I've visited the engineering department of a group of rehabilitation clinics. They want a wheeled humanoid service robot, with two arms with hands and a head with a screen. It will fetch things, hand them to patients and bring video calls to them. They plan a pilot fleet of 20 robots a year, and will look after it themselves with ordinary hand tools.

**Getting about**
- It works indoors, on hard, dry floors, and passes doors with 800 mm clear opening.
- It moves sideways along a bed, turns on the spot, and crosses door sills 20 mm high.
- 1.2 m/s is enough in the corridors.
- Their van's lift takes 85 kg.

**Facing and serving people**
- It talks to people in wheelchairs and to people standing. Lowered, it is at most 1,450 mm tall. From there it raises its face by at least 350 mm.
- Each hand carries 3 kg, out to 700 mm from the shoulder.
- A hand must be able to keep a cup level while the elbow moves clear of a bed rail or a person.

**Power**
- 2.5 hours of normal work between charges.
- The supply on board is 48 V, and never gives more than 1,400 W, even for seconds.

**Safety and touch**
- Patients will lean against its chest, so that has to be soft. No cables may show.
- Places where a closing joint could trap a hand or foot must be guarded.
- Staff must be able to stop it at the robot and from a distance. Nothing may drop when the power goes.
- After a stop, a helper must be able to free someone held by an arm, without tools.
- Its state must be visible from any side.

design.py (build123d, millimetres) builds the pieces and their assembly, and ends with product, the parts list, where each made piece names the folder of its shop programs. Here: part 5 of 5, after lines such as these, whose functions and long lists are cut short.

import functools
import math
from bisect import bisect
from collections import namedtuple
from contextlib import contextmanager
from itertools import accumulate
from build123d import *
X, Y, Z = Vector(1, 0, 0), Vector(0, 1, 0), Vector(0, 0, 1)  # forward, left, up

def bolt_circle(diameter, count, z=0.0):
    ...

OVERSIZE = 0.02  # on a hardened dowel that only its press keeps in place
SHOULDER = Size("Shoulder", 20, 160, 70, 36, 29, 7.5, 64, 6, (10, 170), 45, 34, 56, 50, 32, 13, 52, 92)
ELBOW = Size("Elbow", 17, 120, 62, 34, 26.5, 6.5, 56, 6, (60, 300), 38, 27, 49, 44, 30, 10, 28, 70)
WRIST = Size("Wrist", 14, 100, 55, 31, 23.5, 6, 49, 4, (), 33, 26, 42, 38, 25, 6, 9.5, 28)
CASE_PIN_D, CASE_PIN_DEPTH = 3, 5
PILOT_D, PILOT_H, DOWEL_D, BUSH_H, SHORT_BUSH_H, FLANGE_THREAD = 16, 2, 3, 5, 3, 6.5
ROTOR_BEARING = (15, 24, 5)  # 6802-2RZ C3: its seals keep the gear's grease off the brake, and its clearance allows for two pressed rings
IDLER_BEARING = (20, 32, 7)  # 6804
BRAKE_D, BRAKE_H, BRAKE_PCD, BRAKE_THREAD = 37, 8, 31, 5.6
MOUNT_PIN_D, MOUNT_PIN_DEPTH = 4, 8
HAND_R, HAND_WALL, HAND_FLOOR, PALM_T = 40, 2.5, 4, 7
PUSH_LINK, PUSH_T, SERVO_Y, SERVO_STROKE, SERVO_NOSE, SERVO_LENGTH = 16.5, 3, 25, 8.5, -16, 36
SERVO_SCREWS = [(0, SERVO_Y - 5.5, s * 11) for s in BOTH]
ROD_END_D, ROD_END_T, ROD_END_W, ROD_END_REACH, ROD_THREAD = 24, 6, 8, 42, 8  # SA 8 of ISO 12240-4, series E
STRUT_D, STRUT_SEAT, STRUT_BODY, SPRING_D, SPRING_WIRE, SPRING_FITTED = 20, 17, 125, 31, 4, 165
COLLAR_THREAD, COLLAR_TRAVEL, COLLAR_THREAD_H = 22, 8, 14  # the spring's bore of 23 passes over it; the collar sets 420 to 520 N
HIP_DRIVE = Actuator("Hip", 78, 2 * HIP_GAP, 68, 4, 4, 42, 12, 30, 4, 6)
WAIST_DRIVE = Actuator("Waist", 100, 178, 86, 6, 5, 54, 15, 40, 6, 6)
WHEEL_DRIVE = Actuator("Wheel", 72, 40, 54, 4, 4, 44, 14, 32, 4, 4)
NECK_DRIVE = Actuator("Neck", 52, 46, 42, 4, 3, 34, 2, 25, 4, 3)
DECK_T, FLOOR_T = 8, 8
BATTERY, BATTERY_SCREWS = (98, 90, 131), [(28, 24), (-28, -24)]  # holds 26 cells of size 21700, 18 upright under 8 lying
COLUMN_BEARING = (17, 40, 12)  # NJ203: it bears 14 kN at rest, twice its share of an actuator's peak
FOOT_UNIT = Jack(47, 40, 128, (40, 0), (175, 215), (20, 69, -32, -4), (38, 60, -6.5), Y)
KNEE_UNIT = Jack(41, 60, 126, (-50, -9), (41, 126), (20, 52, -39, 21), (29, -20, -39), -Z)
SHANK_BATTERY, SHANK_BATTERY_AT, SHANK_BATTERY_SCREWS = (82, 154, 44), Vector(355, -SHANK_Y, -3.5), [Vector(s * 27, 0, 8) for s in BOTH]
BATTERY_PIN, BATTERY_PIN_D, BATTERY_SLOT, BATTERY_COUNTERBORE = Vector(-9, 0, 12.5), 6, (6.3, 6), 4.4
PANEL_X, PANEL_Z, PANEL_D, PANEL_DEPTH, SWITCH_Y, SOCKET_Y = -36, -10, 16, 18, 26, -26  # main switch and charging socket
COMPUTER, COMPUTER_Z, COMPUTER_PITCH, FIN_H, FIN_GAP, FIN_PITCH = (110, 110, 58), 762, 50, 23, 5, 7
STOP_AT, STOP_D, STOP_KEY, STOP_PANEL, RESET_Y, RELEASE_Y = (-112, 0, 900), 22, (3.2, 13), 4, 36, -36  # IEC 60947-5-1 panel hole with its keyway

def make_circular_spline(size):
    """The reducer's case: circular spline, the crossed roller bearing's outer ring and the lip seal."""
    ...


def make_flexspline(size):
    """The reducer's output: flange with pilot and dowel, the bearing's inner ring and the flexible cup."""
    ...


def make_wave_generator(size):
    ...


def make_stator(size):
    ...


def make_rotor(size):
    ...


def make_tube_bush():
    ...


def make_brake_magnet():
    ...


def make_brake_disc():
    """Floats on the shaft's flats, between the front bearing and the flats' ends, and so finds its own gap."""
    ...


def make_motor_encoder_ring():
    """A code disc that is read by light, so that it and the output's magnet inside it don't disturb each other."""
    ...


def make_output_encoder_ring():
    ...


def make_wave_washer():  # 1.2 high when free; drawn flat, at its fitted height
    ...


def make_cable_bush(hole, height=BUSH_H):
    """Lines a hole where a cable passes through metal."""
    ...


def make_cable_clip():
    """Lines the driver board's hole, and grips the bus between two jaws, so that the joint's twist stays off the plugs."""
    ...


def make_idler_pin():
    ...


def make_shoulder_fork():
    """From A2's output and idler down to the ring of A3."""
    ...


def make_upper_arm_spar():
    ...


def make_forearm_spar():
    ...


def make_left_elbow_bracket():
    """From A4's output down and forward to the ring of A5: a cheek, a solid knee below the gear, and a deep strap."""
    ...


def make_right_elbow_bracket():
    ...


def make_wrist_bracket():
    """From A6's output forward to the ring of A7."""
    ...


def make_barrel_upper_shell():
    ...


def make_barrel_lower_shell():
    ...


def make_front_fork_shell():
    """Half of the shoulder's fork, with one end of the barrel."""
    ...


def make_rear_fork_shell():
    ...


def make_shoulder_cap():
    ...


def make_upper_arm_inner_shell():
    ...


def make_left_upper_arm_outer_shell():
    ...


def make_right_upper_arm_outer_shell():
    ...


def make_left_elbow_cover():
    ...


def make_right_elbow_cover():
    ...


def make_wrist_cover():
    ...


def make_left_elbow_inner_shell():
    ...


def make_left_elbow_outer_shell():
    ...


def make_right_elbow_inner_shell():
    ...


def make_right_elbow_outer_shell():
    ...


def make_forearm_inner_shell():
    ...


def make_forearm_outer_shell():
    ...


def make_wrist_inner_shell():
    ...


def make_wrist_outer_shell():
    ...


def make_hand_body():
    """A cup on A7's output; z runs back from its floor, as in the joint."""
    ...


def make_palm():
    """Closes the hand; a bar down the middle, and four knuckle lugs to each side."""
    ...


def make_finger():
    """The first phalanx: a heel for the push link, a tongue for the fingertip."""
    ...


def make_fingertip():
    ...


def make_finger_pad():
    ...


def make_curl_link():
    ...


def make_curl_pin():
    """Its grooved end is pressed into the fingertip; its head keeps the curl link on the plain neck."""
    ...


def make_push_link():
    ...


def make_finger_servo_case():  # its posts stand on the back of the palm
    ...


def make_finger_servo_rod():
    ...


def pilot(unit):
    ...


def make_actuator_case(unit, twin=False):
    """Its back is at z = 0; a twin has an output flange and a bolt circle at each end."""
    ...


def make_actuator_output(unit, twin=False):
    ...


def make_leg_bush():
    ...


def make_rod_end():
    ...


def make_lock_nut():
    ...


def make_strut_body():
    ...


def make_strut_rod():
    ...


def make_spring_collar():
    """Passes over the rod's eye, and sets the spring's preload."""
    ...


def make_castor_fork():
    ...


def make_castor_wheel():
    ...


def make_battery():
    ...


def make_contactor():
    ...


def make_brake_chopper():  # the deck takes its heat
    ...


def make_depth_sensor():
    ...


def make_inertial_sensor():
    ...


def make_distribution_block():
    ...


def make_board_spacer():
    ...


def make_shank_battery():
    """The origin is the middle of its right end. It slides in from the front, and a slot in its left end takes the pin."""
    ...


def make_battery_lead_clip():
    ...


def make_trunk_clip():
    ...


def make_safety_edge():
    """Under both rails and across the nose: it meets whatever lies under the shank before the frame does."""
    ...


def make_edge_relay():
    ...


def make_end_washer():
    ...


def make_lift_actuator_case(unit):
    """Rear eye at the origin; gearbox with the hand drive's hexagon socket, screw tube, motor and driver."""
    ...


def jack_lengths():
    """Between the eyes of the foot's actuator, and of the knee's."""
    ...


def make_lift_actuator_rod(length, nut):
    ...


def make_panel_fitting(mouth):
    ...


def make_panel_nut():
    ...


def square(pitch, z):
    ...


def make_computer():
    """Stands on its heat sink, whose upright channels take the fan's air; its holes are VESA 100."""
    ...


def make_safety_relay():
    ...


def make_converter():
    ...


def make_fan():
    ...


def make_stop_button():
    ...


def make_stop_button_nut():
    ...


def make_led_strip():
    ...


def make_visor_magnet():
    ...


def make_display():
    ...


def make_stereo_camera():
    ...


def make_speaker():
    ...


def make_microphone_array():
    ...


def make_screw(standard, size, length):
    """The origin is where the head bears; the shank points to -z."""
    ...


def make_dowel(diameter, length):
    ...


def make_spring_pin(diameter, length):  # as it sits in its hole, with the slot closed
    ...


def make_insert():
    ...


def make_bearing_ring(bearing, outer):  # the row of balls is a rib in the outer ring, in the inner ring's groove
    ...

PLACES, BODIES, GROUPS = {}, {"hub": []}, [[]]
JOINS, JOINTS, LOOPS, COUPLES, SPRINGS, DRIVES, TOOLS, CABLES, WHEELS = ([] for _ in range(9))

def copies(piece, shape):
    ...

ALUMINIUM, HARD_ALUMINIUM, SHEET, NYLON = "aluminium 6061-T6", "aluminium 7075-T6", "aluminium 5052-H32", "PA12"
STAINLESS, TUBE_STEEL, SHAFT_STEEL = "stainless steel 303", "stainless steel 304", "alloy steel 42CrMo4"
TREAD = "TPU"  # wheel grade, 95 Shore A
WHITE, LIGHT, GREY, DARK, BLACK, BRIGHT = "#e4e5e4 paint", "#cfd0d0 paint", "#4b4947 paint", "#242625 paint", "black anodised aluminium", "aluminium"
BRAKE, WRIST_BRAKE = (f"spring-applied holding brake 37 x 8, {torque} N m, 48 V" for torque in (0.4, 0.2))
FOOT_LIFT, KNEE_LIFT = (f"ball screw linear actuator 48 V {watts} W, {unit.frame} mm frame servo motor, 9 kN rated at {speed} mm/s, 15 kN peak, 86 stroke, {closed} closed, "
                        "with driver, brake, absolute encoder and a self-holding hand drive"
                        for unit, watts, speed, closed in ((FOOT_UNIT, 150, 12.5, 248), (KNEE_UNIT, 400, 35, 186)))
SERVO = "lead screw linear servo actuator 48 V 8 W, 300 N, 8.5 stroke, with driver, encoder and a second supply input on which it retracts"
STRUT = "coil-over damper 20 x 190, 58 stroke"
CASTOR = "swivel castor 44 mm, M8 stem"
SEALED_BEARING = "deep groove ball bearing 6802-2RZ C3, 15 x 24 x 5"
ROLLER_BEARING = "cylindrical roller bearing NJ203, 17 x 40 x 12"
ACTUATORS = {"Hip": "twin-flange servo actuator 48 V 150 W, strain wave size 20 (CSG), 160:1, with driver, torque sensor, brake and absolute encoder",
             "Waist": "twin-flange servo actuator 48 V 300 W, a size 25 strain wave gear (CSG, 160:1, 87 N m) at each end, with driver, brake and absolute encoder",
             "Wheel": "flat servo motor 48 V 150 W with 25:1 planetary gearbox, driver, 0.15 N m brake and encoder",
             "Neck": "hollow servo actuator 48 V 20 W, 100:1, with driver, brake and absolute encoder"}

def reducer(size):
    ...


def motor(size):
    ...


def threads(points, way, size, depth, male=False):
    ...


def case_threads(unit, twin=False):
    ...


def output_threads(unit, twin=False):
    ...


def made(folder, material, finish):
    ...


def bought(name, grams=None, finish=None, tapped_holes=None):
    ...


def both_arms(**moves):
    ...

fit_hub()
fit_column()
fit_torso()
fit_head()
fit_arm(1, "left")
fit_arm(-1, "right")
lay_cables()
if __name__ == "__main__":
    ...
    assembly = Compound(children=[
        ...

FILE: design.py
        *copies("Shoulder fork", make_shoulder_fork()),  # Shoulder fork
        *copies("Upper arm spar", make_upper_arm_spar()),  # Upper arm spar
        *copies("Left elbow bracket", make_left_elbow_bracket()),  # Left elbow bracket
        *copies("Right elbow bracket", make_right_elbow_bracket()),  # Right elbow bracket
        *copies("Forearm spar", make_forearm_spar()),  # Forearm spar
        *copies("Wrist bracket", make_wrist_bracket()),  # Wrist bracket
        *copies("Idler pin", make_idler_pin()),  # Idler pin
        *copies("Barrel upper shell", make_barrel_upper_shell()),  # Barrel upper shell
        *copies("Barrel lower shell", make_barrel_lower_shell()),  # Barrel lower shell
        *copies("Front fork shell", make_front_fork_shell()),  # Front fork shell
        *copies("Rear fork shell", make_rear_fork_shell()),  # Rear fork shell
        *copies("Upper arm inner shell", make_upper_arm_inner_shell()),  # Upper arm inner shell
        *copies("Left upper arm outer shell", make_left_upper_arm_outer_shell()),  # Left upper arm outer shell
        *copies("Right upper arm outer shell", make_right_upper_arm_outer_shell()),  # Right upper arm outer shell
        *copies("Left elbow inner shell", make_left_elbow_inner_shell()),  # Left elbow inner shell
        *copies("Left elbow outer shell", make_left_elbow_outer_shell()),  # Left elbow outer shell
        *copies("Right elbow inner shell", make_right_elbow_inner_shell()),  # Right elbow inner shell
        *copies("Right elbow outer shell", make_right_elbow_outer_shell()),  # Right elbow outer shell
        *copies("Forearm inner shell", make_forearm_inner_shell()),  # Forearm inner shell
        *copies("Forearm outer shell", make_forearm_outer_shell()),  # Forearm outer shell
        *copies("Wrist inner shell", make_wrist_inner_shell()),  # Wrist inner shell
        *copies("Wrist outer shell", make_wrist_outer_shell()),  # Wrist outer shell
        *copies("Shoulder cap", make_shoulder_cap()),  # Shoulder cap
        *copies("Left elbow cover", make_left_elbow_cover()),  # Left elbow cover
        *copies("Right elbow cover", make_right_elbow_cover()),  # Right elbow cover
        *copies("Wrist cover", make_wrist_cover()),  # Wrist cover
        *copies("Hand body", make_hand_body()),  # Hand body
        *copies("Palm", make_palm()),  # Palm
        *copies("Finger", make_finger()),  # Finger
        *copies("Fingertip", make_fingertip()),  # Fingertip
        *copies("Finger pad", make_finger_pad()),  # Finger pad
        *copies("Curl link", make_curl_link()),  # Curl link
        *copies("Push link", make_push_link()),  # Push link
        *copies("Shoulder circular spline", make_circular_spline(SHOULDER)),  # Shoulder circular spline
        *copies("Shoulder flexspline", make_flexspline(SHOULDER)),  # Shoulder flexspline
        *copies("Shoulder wave generator", make_wave_generator(SHOULDER)),  # Shoulder wave generator
        *copies("Shoulder stator", make_stator(SHOULDER)),  # Shoulder stator
        *copies("Shoulder rotor", make_rotor(SHOULDER)),  # Shoulder rotor
        *copies("Elbow circular spline", make_circular_spline(ELBOW)),  # Elbow circular spline
        *copies("Elbow flexspline", make_flexspline(ELBOW)),  # Elbow flexspline
        *copies("Elbow wave generator", make_wave_generator(ELBOW)),  # Elbow wave generator
        *copies("Elbow stator", make_stator(ELBOW)),  # Elbow stator
        *copies("Elbow rotor", make_rotor(ELBOW)),  # Elbow rotor
        *copies("Wrist circular spline", make_circular_spline(WRIST)),  # Wrist circular spline
        *copies("Wrist flexspline", make_flexspline(WRIST)),  # Wrist flexspline
        *copies("Wrist wave generator", make_wave_generator(WRIST)),  # Wrist wave generator
        *copies("Wrist stator", make_stator(WRIST)),  # Wrist stator
        *copies("Wrist rotor", make_rotor(WRIST)),  # Wrist rotor
        *copies("Brake magnet", make_brake_magnet()),  # Brake magnet
        *copies("Brake disc", make_brake_disc()),  # Brake disc
        *copies("Wrist brake magnet", make_brake_magnet()),  # Wrist brake magnet
        *copies("Wrist brake disc", make_brake_disc()),  # Wrist brake disc
        *copies("Motor encoder ring", make_motor_encoder_ring()),  # Motor encoder ring
        *copies("Output encoder ring", make_output_encoder_ring()),  # Output encoder ring
        *copies("Wave washer", make_wave_washer()),  # Wave washer
        *copies("Tube bush", make_tube_bush()),  # Tube bush
        *copies("Rotor bearing inner ring", make_bearing_ring(ROTOR_BEARING, outer=False)),  # Rotor bearing inner ring
        *copies("Rotor bearing outer ring", make_bearing_ring(ROTOR_BEARING, outer=True)),  # Rotor bearing outer ring
        *copies("Idler bearing inner ring", make_bearing_ring(IDLER_BEARING, outer=False)),  # Idler bearing inner ring
        *copies("Idler bearing outer ring", make_bearing_ring(IDLER_BEARING, outer=True)),  # Idler bearing outer ring
        *copies("Column bearing inner ring", make_bearing_ring(COLUMN_BEARING, outer=False)),  # Column bearing inner ring
        *copies("Column bearing outer ring", make_bearing_ring(COLUMN_BEARING, outer=True)),  # Column bearing outer ring
        *copies("Hip drive case", make_actuator_case(HIP_DRIVE, twin=True)),  # Hip drive case
        *copies("Hip drive output", make_actuator_output(HIP_DRIVE, twin=True)),  # Hip drive output
        *copies("Waist drive case", make_actuator_case(WAIST_DRIVE, twin=True)),  # Waist drive case
        *copies("Waist drive output", make_actuator_output(WAIST_DRIVE, twin=True)),  # Waist drive output
        *copies("Wheel drive case", make_actuator_case(WHEEL_DRIVE)),  # Wheel drive case
        *copies("Wheel drive output", make_actuator_output(WHEEL_DRIVE)),  # Wheel drive output
        *copies("Neck drive case", make_actuator_case(NECK_DRIVE)),  # Neck drive case
        *copies("Neck drive output", make_actuator_output(NECK_DRIVE)),  # Neck drive output
        *copies("Foot actuator case", make_lift_actuator_case(FOOT_UNIT)),  # Foot actuator case
        *copies("Knee actuator case", make_lift_actuator_case(KNEE_UNIT)),  # Knee actuator case
        *copies("Foot actuator rod", make_lift_actuator_rod(jack_lengths()[0], 55)),  # Foot actuator rod
        *copies("Knee actuator rod", make_lift_actuator_rod(jack_lengths()[1], 39.5)),  # Knee actuator rod
        *copies("Finger servo case", make_finger_servo_case()),  # Finger servo case
        *copies("Finger servo rod", make_finger_servo_rod()),  # Finger servo rod
        *copies("Strut body", make_strut_body()),  # Strut body
        *copies("Strut rod", make_strut_rod()),  # Strut rod
        *copies("Spring collar", make_spring_collar()),  # Spring collar
        *copies("Rod end", make_rod_end()),  # Rod end
        *copies("Lock nut", make_lock_nut()),  # Lock nut
        *copies("Leg bush", make_leg_bush()),  # Leg bush
        *copies("Castor fork", make_castor_fork()),  # Castor fork
        *copies("Castor wheel", make_castor_wheel()),  # Castor wheel
        *copies("Battery", make_battery()),  # Battery
        *copies("Shank battery", make_shank_battery()),  # Shank battery
        *copies("Battery lead clip", make_battery_lead_clip()),  # Battery lead clip
        *copies("Contactor", make_contactor()),  # Contactor
        *copies("Brake chopper", make_brake_chopper()),  # Brake chopper
        *copies("Inertial sensor", make_inertial_sensor()),  # Inertial sensor
        *copies("Depth sensor", make_depth_sensor()),  # Depth sensor
        *copies("Safety edge", make_safety_edge()),  # Safety edge
        *copies("Safety edge relay", make_edge_relay()),  # Safety edge relay
        *copies("Trunk clip", make_trunk_clip()),  # Trunk clip
        *copies("Distribution block", make_distribution_block()),  # Distribution block
        *copies("End washer", make_end_washer()),  # End washer
        *copies("Main switch", make_panel_fitting(mouth=0.5)),  # Main switch
        *copies("Charging socket", make_panel_fitting(mouth=9)),  # Charging socket
        *copies("Panel nut", make_panel_nut()),  # Panel nut
        *copies("Visor magnet", make_visor_magnet()),  # Visor magnet
        *copies("Cable bush", make_cable_bush(PILOT_D)),  # Cable bush
        *copies("Short cable bush", make_cable_bush(PILOT_D, SHORT_BUSH_H)),  # Short cable bush
        *copies("Cable clip", make_cable_clip()),  # Cable clip
        *copies("Neck cable bush", make_cable_bush(pilot(NECK_DRIVE))),  # Neck cable bush
        *copies("Board spacer", make_board_spacer()),  # Board spacer
        *copies("Computer", make_computer()),  # Computer
        *copies("Converter", make_converter()),  # Converter
        *copies("Safety relay", make_safety_relay()),  # Safety relay
        *copies("Fan", make_fan()),  # Fan
        *copies("Emergency stop button", make_stop_button()),  # Emergency stop button
        *copies("Stop button nut", make_stop_button_nut()),  # Stop button nut
        *copies("Reset button", make_panel_fitting(mouth=0.5)),  # Reset button
        *copies("Release button", make_panel_fitting(mouth=2)),  # Release button
        *copies("LED strip", make_led_strip()),  # LED strip
        *copies("Display", make_display()),  # Display
        *copies("Stereo camera", make_stereo_camera()),  # Stereo camera
        *copies("Speaker", make_speaker()),  # Speaker
        *copies("Microphone array", make_microphone_array()),  # Microphone array
        *copies("Insert M3", make_insert()),  # Insert M3
        *copies("Button screw M3x8", make_screw("ISO7380", 3, 8)),  # Button screw M3x8
        *copies("Button screw M3x18", make_screw("ISO7380", 3, 18)),  # Button screw M3x18
        *copies("Button screw M4x10", make_screw("ISO7380", 4, 10)),  # Button screw M4x10
        *copies("Button screw M4x16", make_screw("ISO7380", 4, 16)),  # Button screw M4x16
        *copies("Button screw M5x8", make_screw("ISO7380", 5, 8)),  # Button screw M5x8
        *copies("Button screw M5x16", make_screw("ISO7380", 5, 16)),  # Button screw M5x16
        *copies("Button screw M6x50", make_screw("ISO7380", 6, 50)),  # Button screw M6x50
        *copies("Cap screw M2.5x6", make_screw("ISO4762", 2.5, 6)),  # Cap screw M2.5x6
        *copies("Cap screw M3x8", make_screw("ISO4762", 3, 8)),  # Cap screw M3x8
        *copies("Cap screw M3x12", make_screw("ISO4762", 3, 12)),  # Cap screw M3x12
        *copies("Cap screw M3x16", make_screw("ISO4762", 3, 16)),  # Cap screw M3x16
        *copies("Cap screw M3x35", make_screw("ISO4762", 3, 35)),  # Cap screw M3x35
        *copies("Cap screw M4x10", make_screw("ISO4762", 4, 10)),  # Cap screw M4x10
        *copies("Cap screw M4x12", make_screw("ISO4762", 4, 12)),  # Cap screw M4x12
        *copies("Cap screw M4x14", make_screw("ISO4762", 4, 14)),  # Cap screw M4x14
        *copies("Cap screw M4x20", make_screw("ISO4762", 4, 20)),  # Cap screw M4x20
        *copies("Cap screw M5x30", make_screw("ISO4762", 5, 30)),  # Cap screw M5x30
        *copies("Cap screw M6x50", make_screw("ISO4762", 6, 50)),  # Cap screw M6x50
        *copies("Countersunk screw M3x8", make_screw("ISO10642", 3, 8)),  # Countersunk screw M3x8
        *copies("Countersunk screw M3x12", make_screw("ISO10642", 3, 12)),  # Countersunk screw M3x12
        *copies("Countersunk screw M3x25", make_screw("ISO10642", 3, 25)),  # Countersunk screw M3x25
        *copies("Countersunk screw M4x12", make_screw("ISO10642", 4, 12)),  # Countersunk screw M4x12
        *copies("Countersunk screw M4x16", make_screw("ISO10642", 4, 16)),  # Countersunk screw M4x16
        *copies("Countersunk screw M5x16", make_screw("ISO10642", 5, 16)),  # Countersunk screw M5x16
        *copies("Countersunk screw M5x20", make_screw("ISO10642", 5, 20)),  # Countersunk screw M5x20
        *copies("Countersunk screw M6x16", make_screw("ISO10642", 6, 16)),  # Countersunk screw M6x16
        *copies("Countersunk screw M6x25", make_screw("ISO10642", 6, 25)),  # Countersunk screw M6x25
        *copies("Tapping screw 2.9x38", make_screw("TAPPING", 2.9, 38)),  # Tapping screw 2.9x38
        *copies("Curl pin", make_curl_pin()),  # Curl pin
        *copies("Spring pin 3x35", make_spring_pin(CASE_PIN_D, 35)),  # Spring pin 3x35
        *copies("Spring pin 4x14", make_spring_pin(MOUNT_PIN_D, 14)),  # Spring pin 4x14
        *copies("Dowel 3x5", make_dowel(3, 5)),  # Dowel 3x5
        *copies("Dowel 3x12", make_dowel(3, 12)),  # Dowel 3x12
        *copies("Dowel 3x16", make_dowel(3 + OVERSIZE, 16)),  # Dowel 3x16
        *copies("Dowel 3x20", make_dowel(3, 20)),  # Dowel 3x20
        *copies("Dowel 3x26", make_dowel(3, 26)),  # Dowel 3x26
        *copies("Dowel 3x40", make_dowel(3 + OVERSIZE, 40)),  # Dowel 3x40
        *copies("Dowel 3x50", make_dowel(3, 50)),  # Dowel 3x50
        *copies("Dowel 6x40", make_dowel(BATTERY_PIN_D, 40)),  # Dowel 6x40
    ])
    product = {
        "name": "Wheeled humanoid care robot",
        "yearly": 20,  # a pilot series
        "pieces": {
            "Floor plate": made("floor_plate", ALUMINIUM, BLACK),
            "Deck": made("deck", ALUMINIUM, BLACK),
            "Hip plate": made("hip_plate", ALUMINIUM, BLACK),
            "Leg bar": made("leg_bar", ALUMINIUM, BLACK),
            "Left-hand knuckle": made("left_hand_knuckle", ALUMINIUM, BLACK),
            "Right-hand knuckle": made("right_hand_knuckle", ALUMINIUM, BLACK),
            "King pin": made("king_pin", HARD_ALUMINIUM, BLACK),
            "Drive housing": made("drive_housing", ALUMINIUM, BRIGHT),
            "Leg tie": made("leg_tie", ALUMINIUM, BLACK),
            "Strut pin": made("strut_pin", STAINLESS, "stainless steel"),
            "Knuckle pin": made("knuckle_pin", STAINLESS, "stainless steel"),
            "Rod shaft": made("rod_shaft", STAINLESS, "stainless steel"),
            "Tie rod": made("tie_rod", STAINLESS, "stainless steel"),
            "Strut spring": made("strut_spring", "spring steel", "blackened steel"),
            "Leg cover": made("leg_cover", NYLON, WHITE),
            "Omni wheel hub": made("omni_wheel_hub", HARD_ALUMINIUM, BLACK),
            "Large omni roller": made("large_omni_roller", TREAD, "black rubber"),
            "Small omni roller": made("small_omni_roller", TREAD, "black rubber"),
            "Large roller core": made("large_roller_core", "PA6", "black plastic"),
            "Small roller core": made("small_roller_core", "brass C360", "brass"),
            "Wheel cap": made("wheel_cap", NYLON, "black plastic"),
            "Power board": made("power_board", "FR4", "green plastic"),
            "Power board cover": made("power_board_cover", NYLON, "black plastic"),
            "Fuse board": made("fuse_board", "FR4", "green plastic"),
            "Left foot beam": made("left_foot_beam", ALUMINIUM, BLACK),
            "Right foot beam": made("right_foot_beam", ALUMINIUM, BLACK),
            "Left shank rail": made("left_shank_rail", ALUMINIUM, BRIGHT),
            "Right shank rail": made("right_shank_rail", ALUMINIUM, BRIGHT),
            "Thigh rail": made("thigh_rail", ALUMINIUM, BRIGHT),
            "Foot pivot shaft": made("foot_pivot_shaft", SHAFT_STEEL, "blackened steel"),
            "Knee pivot shaft": made("knee_pivot_shaft", SHAFT_STEEL, "blackened steel"),
            "Foot anchor shaft": made("foot_anchor_shaft", SHAFT_STEEL, "blackened steel"),
            "Foot eye spacer": made("foot_eye_spacer", ALUMINIUM, BRIGHT),
            "Shank anchor shaft": made("shank_anchor_shaft", SHAFT_STEEL, "blackened steel"),
            "Shank eye spacer": made("shank_eye_spacer", ALUMINIUM, BRIGHT),
            "Thigh anchor shaft": made("thigh_anchor_shaft", SHAFT_STEEL, "blackened steel"),
            "Thigh eye spacer": made("thigh_eye_spacer", ALUMINIUM, BRIGHT),
            "Foot cover": made("foot_cover", NYLON, LIGHT),
            "Shank bumper": made("shank_bumper", NYLON, LIGHT),
            "Shank lid": made("shank_lid", SHEET, DARK),
            "Thigh deck": made("thigh_deck", SHEET, BRIGHT),
            "Knee apron": made("knee_apron", NYLON, LIGHT),
            "Thigh cushion": made("thigh_cushion", "foam", "#e2e3e3 plastic"),
            "Thigh pan": made("thigh_pan", NYLON, DARK),
            "Left thigh rail cover": made("left_thigh_rail_cover", NYLON, LIGHT),
            "Right thigh rail cover": made("right_thigh_rail_cover", NYLON, LIGHT),
            "Torso side": made("torso_side", ALUMINIUM, BRIGHT),
            "Yoke plate": made("yoke_plate", ALUMINIUM, BRIGHT),
            "Neck plate": made("neck_plate", ALUMINIUM, BRIGHT),
            "Neck yoke": made("neck_yoke", ALUMINIUM, BRIGHT),
            "Head arm": made("head_arm", ALUMINIUM, BRIGHT),
            "Shoulder mount": made("shoulder_mount", ALUMINIUM, BRIGHT),
            "Equipment tray": made("equipment_tray", SHEET, BRIGHT),
            "Head frame": made("head_frame", SHEET, BRIGHT),
            "Chest shell": made("chest_shell", NYLON, WHITE),
            "Back shell": made("back_shell", NYLON, DARK),
            "Belly shell": made("belly_shell", NYLON, WHITE),
            "Loin shell": made("loin_shell", NYLON, DARK),
            "Neck sleeve": made("neck_sleeve", NYLON, DARK),
            "Throat cover": made("throat_cover", NYLON, WHITE),
            "Head shell": made("head_shell", NYLON, WHITE),
            "Bezel": made("bezel", NYLON, "black paint"),
            "Chest cushion": made("chest_cushion", "foam", "#6b6d6e plastic"),
            "Light ring": made("light_ring", "resin", "#5fe8f0 plastic"),
            "Visor": made("visor", "acrylic", "#0b0c0e plastic"),
            "Shoulder motor housing": made("shoulder_motor_housing", ALUMINIUM, BRIGHT),
            "Shoulder brake seat": made("shoulder_brake_seat", HARD_ALUMINIUM, BRIGHT),
            "Shoulder rotor shaft": made("shoulder_rotor_shaft", STAINLESS, "stainless steel"),
            "Shoulder wire tube": made("shoulder_wire_tube", TUBE_STEEL, "stainless steel"),
            "Elbow motor housing": made("elbow_motor_housing", ALUMINIUM, BRIGHT),
            "Elbow brake seat": made("elbow_brake_seat", HARD_ALUMINIUM, BRIGHT),
            "Elbow rotor shaft": made("elbow_rotor_shaft", STAINLESS, "stainless steel"),
            "Elbow wire tube": made("elbow_wire_tube", TUBE_STEEL, "stainless steel"),
            "Wrist motor housing": made("wrist_motor_housing", ALUMINIUM, BRIGHT),
            "Wrist brake seat": made("wrist_brake_seat", HARD_ALUMINIUM, BRIGHT),
            "Wrist rotor shaft": made("wrist_rotor_shaft", STAINLESS, "stainless steel"),
            "Wrist wire tube": made("wrist_wire_tube", TUBE_STEEL, "stainless steel"),
            "Joint driver board": made("joint_driver_board", "FR4", "green plastic"),
            "Shoulder bracket": made("shoulder_bracket", HARD_ALUMINIUM, BRIGHT),
            "Shoulder fork": made("shoulder_fork", HARD_ALUMINIUM, BRIGHT),
            "Upper arm spar": made("upper_arm_spar", HARD_ALUMINIUM, BRIGHT),
            "Left elbow bracket": made("left_elbow_bracket", HARD_ALUMINIUM, BRIGHT),
            "Right elbow bracket": made("right_elbow_bracket", HARD_ALUMINIUM, BRIGHT),
            "Forearm spar": made("forearm_spar", HARD_ALUMINIUM, BRIGHT),
            "Wrist bracket": made("wrist_bracket", HARD_ALUMINIUM, BRIGHT),
            "Idler pin": made("idler_pin", HARD_ALUMINIUM, BRIGHT),
            "Barrel upper shell": made("barrel_upper_shell", NYLON, WHITE),
            "Barrel lower shell": made("barrel_lower_shell", NYLON, WHITE),
            "Front fork shell": made("front_fork_shell", NYLON, WHITE),
            "Rear fork shell": made("rear_fork_shell", NYLON, WHITE),
            "Upper arm inner shell": made("upper_arm_inner_shell", NYLON, WHITE),
            "Left upper arm outer shell": made("left_upper_arm_outer_shell", NYLON, WHITE),
            "Right upper arm outer shell": made("right_upper_arm_outer_shell", NYLON, WHITE),
            "Left elbow inner shell": made("left_elbow_inner_shell", NYLON, WHITE),
            "Left elbow outer shell": made("left_elbow_outer_shell", NYLON, WHITE),
            "Right elbow inner shell": made("right_elbow_inner_shell", NYLON, WHITE),
            "Right elbow outer shell": made("right_elbow_outer_shell", NYLON, WHITE),
            "Forearm inner shell": made("forearm_inner_shell", NYLON, WHITE),
            "Forearm outer shell": made("forearm_outer_shell", NYLON, WHITE),
            "Wrist inner shell": made("wrist_inner_shell", NYLON, WHITE),
            "Wrist outer shell": made("wrist_outer_shell", NYLON, WHITE),
            "Shoulder cap": made("shoulder_cap", NYLON, "#85817e paint"),
            "Left elbow cover": made("left_elbow_cover", NYLON, GREY),
            "Right elbow cover": made("right_elbow_cover", NYLON, GREY),
            "Wrist cover": made("wrist_cover", NYLON, GREY),
            "Hand body": made("hand_body", ALUMINIUM, WHITE),
            "Palm": made("palm", ALUMINIUM, BRIGHT),
            "Finger": made("finger", HARD_ALUMINIUM, BRIGHT),
            "Fingertip": made("fingertip", HARD_ALUMINIUM, BRIGHT),
            "Finger pad": made("finger_pad", "rubber NBR", "grey rubber"),
            "Curl link": made("curl_link", "stainless steel 304", "stainless steel"),
            "Push link": made("push_link", "stainless steel 304", "stainless steel"),
            "Shoulder circular spline": bought(reducer(SHOULDER), 470, "steel"),
            "Shoulder flexspline": bought(reducer(SHOULDER), 150, "steel", threads(bolt_circle(SHOULDER.out_pcd, SHOULDER.count), Z, 4, FLANGE_THREAD)),
            "Shoulder wave generator": bought(reducer(SHOULDER), 60, "steel"),
            "Shoulder stator": bought(motor(SHOULDER), 92, "copper"),
            "Shoulder rotor": bought(motor(SHOULDER), 29, "steel"),
            "Elbow circular spline": bought(reducer(ELBOW), 340, "steel"),
            "Elbow flexspline": bought(reducer(ELBOW), 105, "steel", threads(bolt_circle(ELBOW.out_pcd, ELBOW.count), Z, 4, FLANGE_THREAD)),
            "Elbow wave generator": bought(reducer(ELBOW), 40, "steel"),
            "Elbow stator": bought(motor(ELBOW), 56, "copper"),
            "Elbow rotor": bought(motor(ELBOW), 21, "steel"),
            "Wrist circular spline": bought(reducer(WRIST), 250, "steel"),
            "Wrist flexspline": bought(reducer(WRIST), 75, "steel", threads(bolt_circle(WRIST.out_pcd, WRIST.count), Z, 4, FLANGE_THREAD)),
            "Wrist wave generator": bought(reducer(WRIST), 30, "steel"),
            "Wrist stator": bought(motor(WRIST), 36, "copper"),
            "Wrist rotor": bought(motor(WRIST), 11, "steel"),
            "Brake magnet": bought(BRAKE, 42, "blackened steel", threads(bolt_circle(BRAKE_PCD, 2), Z, 3, BRAKE_THREAD)),
            "Brake disc": bought(BRAKE, 8, "steel"),
            "Wrist brake magnet": bought(WRIST_BRAKE, 42, "blackened steel", threads(bolt_circle(BRAKE_PCD, 2), Z, 3, BRAKE_THREAD)),
            "Wrist brake disc": bought(WRIST_BRAKE, 8, "steel"),
            "Motor encoder ring": bought("reflective optical encoder disc 28 x 15 on an aluminium hub", 3, "aluminium"),
            "Output encoder ring": bought("diametric magnet ring 19.4 x 10, sintered NdFeB", 2.5, "steel"),
            "Wave washer": bought("wave spring washer for a 24 bearing bore", 0.4, "steel"),
            "Tube bush": bought("PTFE-lined wrapped plain bush ISO 3547, 10 x 12 x 8", 2, "bronze"),
            "Rotor bearing inner ring": bought(SEALED_BEARING, 3, "steel"),
            "Rotor bearing outer ring": bought(SEALED_BEARING, 4, "steel"),
            "Idler bearing inner ring": bought("BEARING 6804"),
            "Idler bearing outer ring": bought("BEARING 6804"),
            "Column bearing inner ring": bought(ROLLER_BEARING, 22, "steel"),
            "Column bearing outer ring": bought(ROLLER_BEARING, 48, "steel"),
            "Hip drive case": bought(ACTUATORS["Hip"], 980, BLACK, case_threads(HIP_DRIVE, twin=True)),
            "Hip drive output": bought(ACTUATORS["Hip"], 400, "steel", output_threads(HIP_DRIVE, twin=True)),
            "Waist drive case": bought(ACTUATORS["Waist"], 3500, BLACK, case_threads(WAIST_DRIVE, twin=True)),
            "Waist drive output": bought(ACTUATORS["Waist"], 1400, "steel", output_threads(WAIST_DRIVE, twin=True)),
            "Wheel drive case": bought(ACTUATORS["Wheel"], 520, BLACK, case_threads(WHEEL_DRIVE)),
            "Wheel drive output": bought(ACTUATORS["Wheel"], 200, "steel", output_threads(WHEEL_DRIVE)),
            "Neck drive case": bought(ACTUATORS["Neck"], 240, BLACK, case_threads(NECK_DRIVE)),
            "Neck drive output": bought(ACTUATORS["Neck"], 80, "steel", output_threads(NECK_DRIVE)),
            "Foot actuator case": bought(FOOT_LIFT, 2100, BLACK),
            "Knee actuator case": bought(KNEE_LIFT, 3300, BLACK),
            "Foot actuator rod": bought(FOOT_LIFT, 520, "steel"),
            "Knee actuator rod": bought(KNEE_LIFT, 430, "steel"),
            "Finger servo case": bought(SERVO, 48, BLACK, threads([(-PALM_T, y - SERVO_Y, z) for _, y, z in SERVO_SCREWS], -X, 3, 7)),
            "Finger servo rod": bought(SERVO, 8, "steel"),
            "Strut body": bought(STRUT, 150, BLACK),
            "Strut rod": bought(STRUT, 105, "blackened steel", threads([(0, 0, STRUT_SEAT + SPRING_FITTED - COLLAR_TRAVEL)], Z, COLLAR_THREAD, COLLAR_THREAD_H, male=True)),
            "Spring collar": bought("ring nut M22 x 1, 33 x 4", 14, "blackened steel", threads([(0, 0, 0)], Z, COLLAR_THREAD, 4)),
            "Rod end": bought("rod end SA 8 C, ISO 12240-4 series E: 8 bore, M8 male", 30, "steel", threads([(0, 0, ROD_END_REACH)], -Z, ROD_THREAD, 22, male=True)),
            "Lock nut": bought("thin hexagon nut ISO 4035 M8", 3, "steel", threads([(0, 0, 0)], Z, ROD_THREAD, 4)),
            "Leg bush": bought("sintered bronze plain bush 8 x 10 x 8", 2, "bronze"),
            "Castor fork": bought(CASTOR, 70, "blackened steel", threads([(0, 0, 0)], Z, 8, FLOOR_T - 0.5, male=True)),
            "Castor wheel": bought(CASTOR, 35, "black rubber"),
            "Battery": bought("Li-ion battery 48 V 10 Ah 468 Wh, 13S2P of high-drain INR21700-50S cells, 35 A, with BMS protection, thermistor and 40 A fuse, "
                              "and a switched port with 15 A fuse for a parallel pack, in a hard case", 2300, "black plastic", threads([(x, y, 0) for x, y in BATTERY_SCREWS], Z, 4, 10)),
            "Shank battery": bought("Li-ion battery 48 V 5 Ah 234 Wh, 13S1P of high-drain INR21700-50S cells, 12 A, with BMS protection for parallel use, thermistor and 15 A fuse, "
                                    "in a splash-proof hard case", 1200, "black plastic", threads(SHANK_BATTERY_SCREWS, Y, 4, 10)),
            "Battery lead clip": bought("nylon side-entry clip for 5 mm cable, on a bonding base 16 x 16", 0.4, "black plastic"),
            "Contactor": bought("sealed DC contactor relay 60 V 50 A, 48 V coil, with mirror contact and shrouded plugs", 65, "black plastic"),
            "Brake chopper": bought("brake chopper with its resistor, opens at 56 V, 10 A peak, 25 W on a plate", 70, BLACK),
            "Inertial sensor": bought("IMU inertial sensor, CAN, 9 to 60 V", 20, "black plastic"),
            "Depth sensor": bought("time-of-flight depth sensor, 100 x 60 degrees, 4 m, CAN, 9 to 60 V 1 W", 12, "black plastic"),
            "Safety edge": bought("miniature safety edge switch 6 x 6 with 8k2 end resistor, made up as a U 296 x 186 on a self-adhesive aluminium carrier", 40, "black rubber"),
            "Safety edge relay": bought("safety edge relay for 8k2 edges, 48 V 1 W, two contacts", 30, "yellow plastic"),
            "Trunk clip": bought("lined P-clip for 8 mm cable, 12 wide", 4, "steel"),
            "Distribution block": bought("fused terminal block, 60 V 30 A through, with keyed sockets for 48 V and CAN and a 10 A blade fuse for each leg", 35, "grey plastic"),
            "End washer": bought("countersunk washer GN 184-28", 14, "blackened steel"),
            "Main switch": bought("latching push button switch 16 mm, 60 V 1 A", 12, "steel", threads([(0, 0, 0)], -Z, PANEL_D, 10, male=True)),
            "Charging socket": bought("GX16 panel socket, 2 poles, 60 V 7 A", 12, "steel", threads([(0, 0, 0)], -Z, PANEL_D, 10, male=True)),
            "Panel nut": bought("panel nut M16 x 1", 3, "steel", threads([(0, 0, 0)], Z, PANEL_D, 3)),
            "Visor magnet": bought("neodymium disc magnet 6 x 1", 0.2, "steel"),
            "Cable bush": made("cable_bush", NYLON, "black plastic"),
            "Short cable bush": made("short_cable_bush", NYLON, "black plastic"),
            "Cable clip": made("cable_clip", NYLON, "black plastic"),
            "Neck cable bush": made("neck_cable_bush", NYLON, "black plastic"),
            "Board spacer": bought("nylon spacer 6 x 3.2 x 5", 0.1, "white plastic"),

            "Computer": bought("embedded computer 12 V 60 W with heat sink and four CAN ports", 880, BLACK, threads([(x, y, 0) for x, y in square(COMPUTER_PITCH, 0)], Z, 4, 9)),
            "Converter": bought("DC-DC converter 48 V to 12 V 120 W", 140, "aluminium"),
            "Safety relay": bought("two-channel safety relay 48 V 3 W with wireless stop receiver, monitored reset, contactor feedback and 1 s off-delay", 160, "yellow plastic"),
            "Fan": bought("fan 60 x 15, 12 V 2 W", 45, "black plastic"),
            "Emergency stop button": bought("emergency stop button 22 mm, two NC contacts, 60 V 2 A", 45, "red plastic", threads([(0, 0, 0)], -Z, STOP_D, 16, male=True)),
            "Stop button nut": bought("ring nut M22 x 1", 3, "black plastic", threads([(0, 0, 0)], Z, STOP_D, 5)),
            "Reset button": bought("momentary push button switch 16 mm, 60 V 1 A", 12, "steel", threads([(0, 0, 0)], -Z, PANEL_D, 10, male=True)),
            "Release button": bought("recessed momentary push button switch 16 mm, 60 V 2 A", 12, "yellow plastic", threads([(0, 0, 0)], -Z, PANEL_D, 10, male=True)),
            "LED strip": bought("side-bending LED strip, cyan, 12 V 3 W", 8, "white plastic"),
            "Display": bought("8 inch LCD display 12 V 5 W", 260, "black plastic"),
            "Stereo camera": bought("stereo camera module, USB 5 V 2 W", 25, "black plastic"),
            "Speaker": bought("speaker 50 mm, 4 ohm 3 W", 45, "black plastic"),
            "Microphone array": bought("microphone array with audio amplifier, USB 5 V", 12, "green plastic"),
            "Insert M3": bought("INSERT M3x4"),
            "Button screw M3x8": bought("ISO7380 M3x8"),
            "Button screw M3x18": bought("ISO7380 M3x18"),
            "Button screw M4x10": bought("ISO7380 M4x10"),
            "Button screw M4x16": bought("ISO7380 M4x16"),
            "Button screw M5x8": bought("ISO7380 M5x8"),
            "Button screw M5x16": bought("ISO7380 M5x16"),
            "Button screw M6x50": bought("ISO7380 M6x50"),
            "Cap screw M2.5x6": bought("ISO4762 M2.5x6"),
            "Cap screw M3x8": bought("ISO4762 M3x8"),
            "Cap screw M3x12": bought("ISO4762 M3x12"),
            "Cap screw M3x16": bought("ISO4762 M3x16"),
            "Cap screw M3x35": bought("ISO4762 M3x35"),
            "Cap screw M4x10": bought("ISO4762 M4x10"),
            "Cap screw M4x12": bought("ISO4762 M4x12"),
            "Cap screw M4x14": bought("ISO4762 M4x14"),
            "Cap screw M4x20": bought("ISO4762 M4x20"),
            "Cap screw M5x30": bought("ISO4762 M5x30"),
            "Cap screw M6x50": bought("ISO4762 M6x50"),
            "Countersunk screw M3x8": bought("ISO10642 M3x8"),
            "Countersunk screw M3x12": bought("ISO10642 M3x12"),
            "Countersunk screw M3x25": bought("ISO10642 M3x25"),
            "Countersunk screw M4x12": bought("ISO10642 M4x12"),
            "Countersunk screw M4x16": bought("ISO10642 M4x16"),
            "Countersunk screw M5x16": bought("ISO10642 M5x16"),
            "Countersunk screw M5x20": bought("ISO10642 M5x20"),
            "Countersunk screw M6x16": bought("ISO10642 M6x16"),
            "Countersunk screw M6x25": bought("ISO10642 M6x25"),
            "Tapping screw 2.9x38": bought("TAPPING 2.9x38"),
            "Curl pin": bought("round-head grooved pin ISO 8746, 3 x 5", 0.5, "steel"),
            "Spring pin 3x35": bought("slotted spring pin ISO 8752, 3 x 35", 1.2, "blackened steel"),
            "Spring pin 4x14": bought("slotted spring pin ISO 8752, 4 x 14", 0.9, "blackened steel"),
            "Dowel 3x5": bought("ISO2338 3x5"),
            "Dowel 3x12": bought("ISO2338 3x12"),
            "Dowel 3x16": bought("hardened and ground oversize dowel pin, 3.02 x 16", 0.9, "steel"),
            "Dowel 3x20": bought("ISO2338 3x20"),
            "Dowel 3x26": bought("ISO2338 3x26"),
            "Dowel 3x40": bought("hardened and ground oversize dowel pin, 3.02 x 40", 2.2, "steel"),
            "Dowel 3x50": bought("ISO2338 3x50"),
            "Dowel 6x40": bought("ISO2338 6x40"),
        },
        "bodies": BODIES, "joins": JOINS, "joints": JOINTS, "loops": LOOPS, "couples": COUPLES, "springs": SPRINGS, "drives": DRIVES, "tools": TOOLS,
        "rolls": {"along": [1, 0, 0], "wheels": WHEELS},  # it also runs sideways and turns on the spot
        "order": GROUPS[0],
        # Battery rail: 48 V, 30 A, 4 mm2, from the battery to the power board, where it is fused and split.
        #   The main switch turns the battery's protection switch on; its lead runs with the charging socket's, to the battery's guarded charge input.
        #   The shank's battery lies in parallel, on the hub battery's port: a 5 mm lead of 1 mm2 with a signal pair, keyed plugs and a 15 A fuse at each end.
        #   The hub battery switches and charges it with itself, and closes the port only when the two are within 0.5 V.
        #   On a dead robot a 5 mm key winds the foot up through the bumper's left side: at 45 degrees the fuses' cover comes off, at 60 the hub's battery lifts out.
        # Drive rail: 48 V, 27 A, through two contactors in series. The controller keeps the sum under that, and each branch under its fuse;
        #   peaks of 135% last 0.5 s at most, which the blade and slow fuses carry.
        #   Chopper, 15 A, 1 mm2: on a plug of its own ahead of the branch fuses; it burns what a full battery or an open contactor won't take back.
        #   Base, 25 A, 2.5 mm2: the hub's two blocks. Four wheels and four hips take 25 A at rated load, the wheels 28 A at their peak.
        #   From there each leg, 10 A, 1 mm2: a 5 mm cable to its hip drive, and a 4 mm one on to its wheel drive.
        #   Trunk, 25 A, 2.5 mm2: plugs at the foot and knee actuators, then the fuse board in the torso. Foot, knee and waist take 18 A at rated load.
        #   From there: waist 10 A, 1 mm2; the two neck drives 2 A, 0.25 mm2. Each bought drive has its driver, brake output and encoder inside.
        #   Each arm 10 A, two PTFE cores of 0.35 mm2 a pole: a 3 mm bus through seven joint driver boards to the two finger servos.
        #   All seven joints take 10 A at rated load; a shoulder and the elbow take 8 A at their peaks.
        #   Each board drives its motor and its brake through a flat lead each, and reads the two encoder rings under it.
        # Logic rail: 48 V, 3 A, ahead of the contactors, to the inertial and depth sensors, and up the trunk to both safety relays, the converter and the release button.
        # 12 V rail: 10 A, from the converter to the computer, which feeds the fan, the light strip and the display.
        # 5 V rail: 2 A, from the display's USB hub to the camera and the microphone array, whose amplifier drives the speakers.
        # CAN: four separate lines from the computer through the fuse board, each with 120 ohms at its two ends only.
        #   Left arm, right arm: computer to the second finger servo. Neck: pan drive, computer, tilt drive.
        #   Body: waist, computer, knee, foot, right block, left block, inertial sensor; the cables to legs and depth sensors take it out on one pair and back on a second.
        # Stop: both contacts of the stop button, the wireless stop and the computer's watchdog go to the safety relay. It signals at once, the drives ramp down,
        #   and after 1 s it drops each contactor through a core of its own; without the drive rail all brakes close. It stays off until the reset button
        #   is pressed, and only if both mirror contacts have closed.
        #   The safety edge's relay goes to the foot driver's stop input, and the foot backs up; it closes its last 15 degrees at 3 degrees/s, and stops in 1 mm.
        #   The base runs at 1.5 m/s crouched and 0.5 m/s raised. The wheel brakes alone stop it at 0.2 g; at full height it would tip at 0.25 g.
        # Release: 48 V, 1.5 A, from the logic rail through the release button and a core of each arm's bus. While it is held on a stopped robot,
        #   the fingers open, and each joint shorts its windings and opens its brake: the arms can be pushed away, and sink slowly.
        # Running time: 1400 W is the limit for seconds. The mean is 200 W of the two batteries' 702 Wh: computer, head and sensors 85, drivers and coils 25,
        #   brakes held open at half voltage 25, motors 65.
        "cables": CABLES,
        "spec": {"grams": 74000, "volts": 48, "watts": 1400, "run_hours": 2.5},
        "show": [
            {"move": {"roll": 300, "column foot": 45, "column knee": 65, "waist": -18, "neck pan": 30,
                      **both_arms(shoulder_pitch=35, shoulder_roll=20, upper_arm_twist=15, elbow=-30, wrist_bend=-15)}, "seconds": 2.3},
            {"move": {"neck pan": 0, "neck tilt": 15,
                      **both_arms(shoulder_roll=0, upper_arm_twist=-10, forearm_twist=30, wrist_bend=20, wrist_roll=60, outer_fingers=30, inner_fingers=30)}, "seconds": 1},
            {"move": {"roll": 0, "column foot": 0, "column knee": 20, "waist": -10, "neck pan": -25, "neck tilt": 0, **both_arms(shoulder_pitch=25, elbow=0)}, "seconds": 2.3},
            {"move": {"rear right leg": -8}, "seconds": 0.6},
        ],
    }
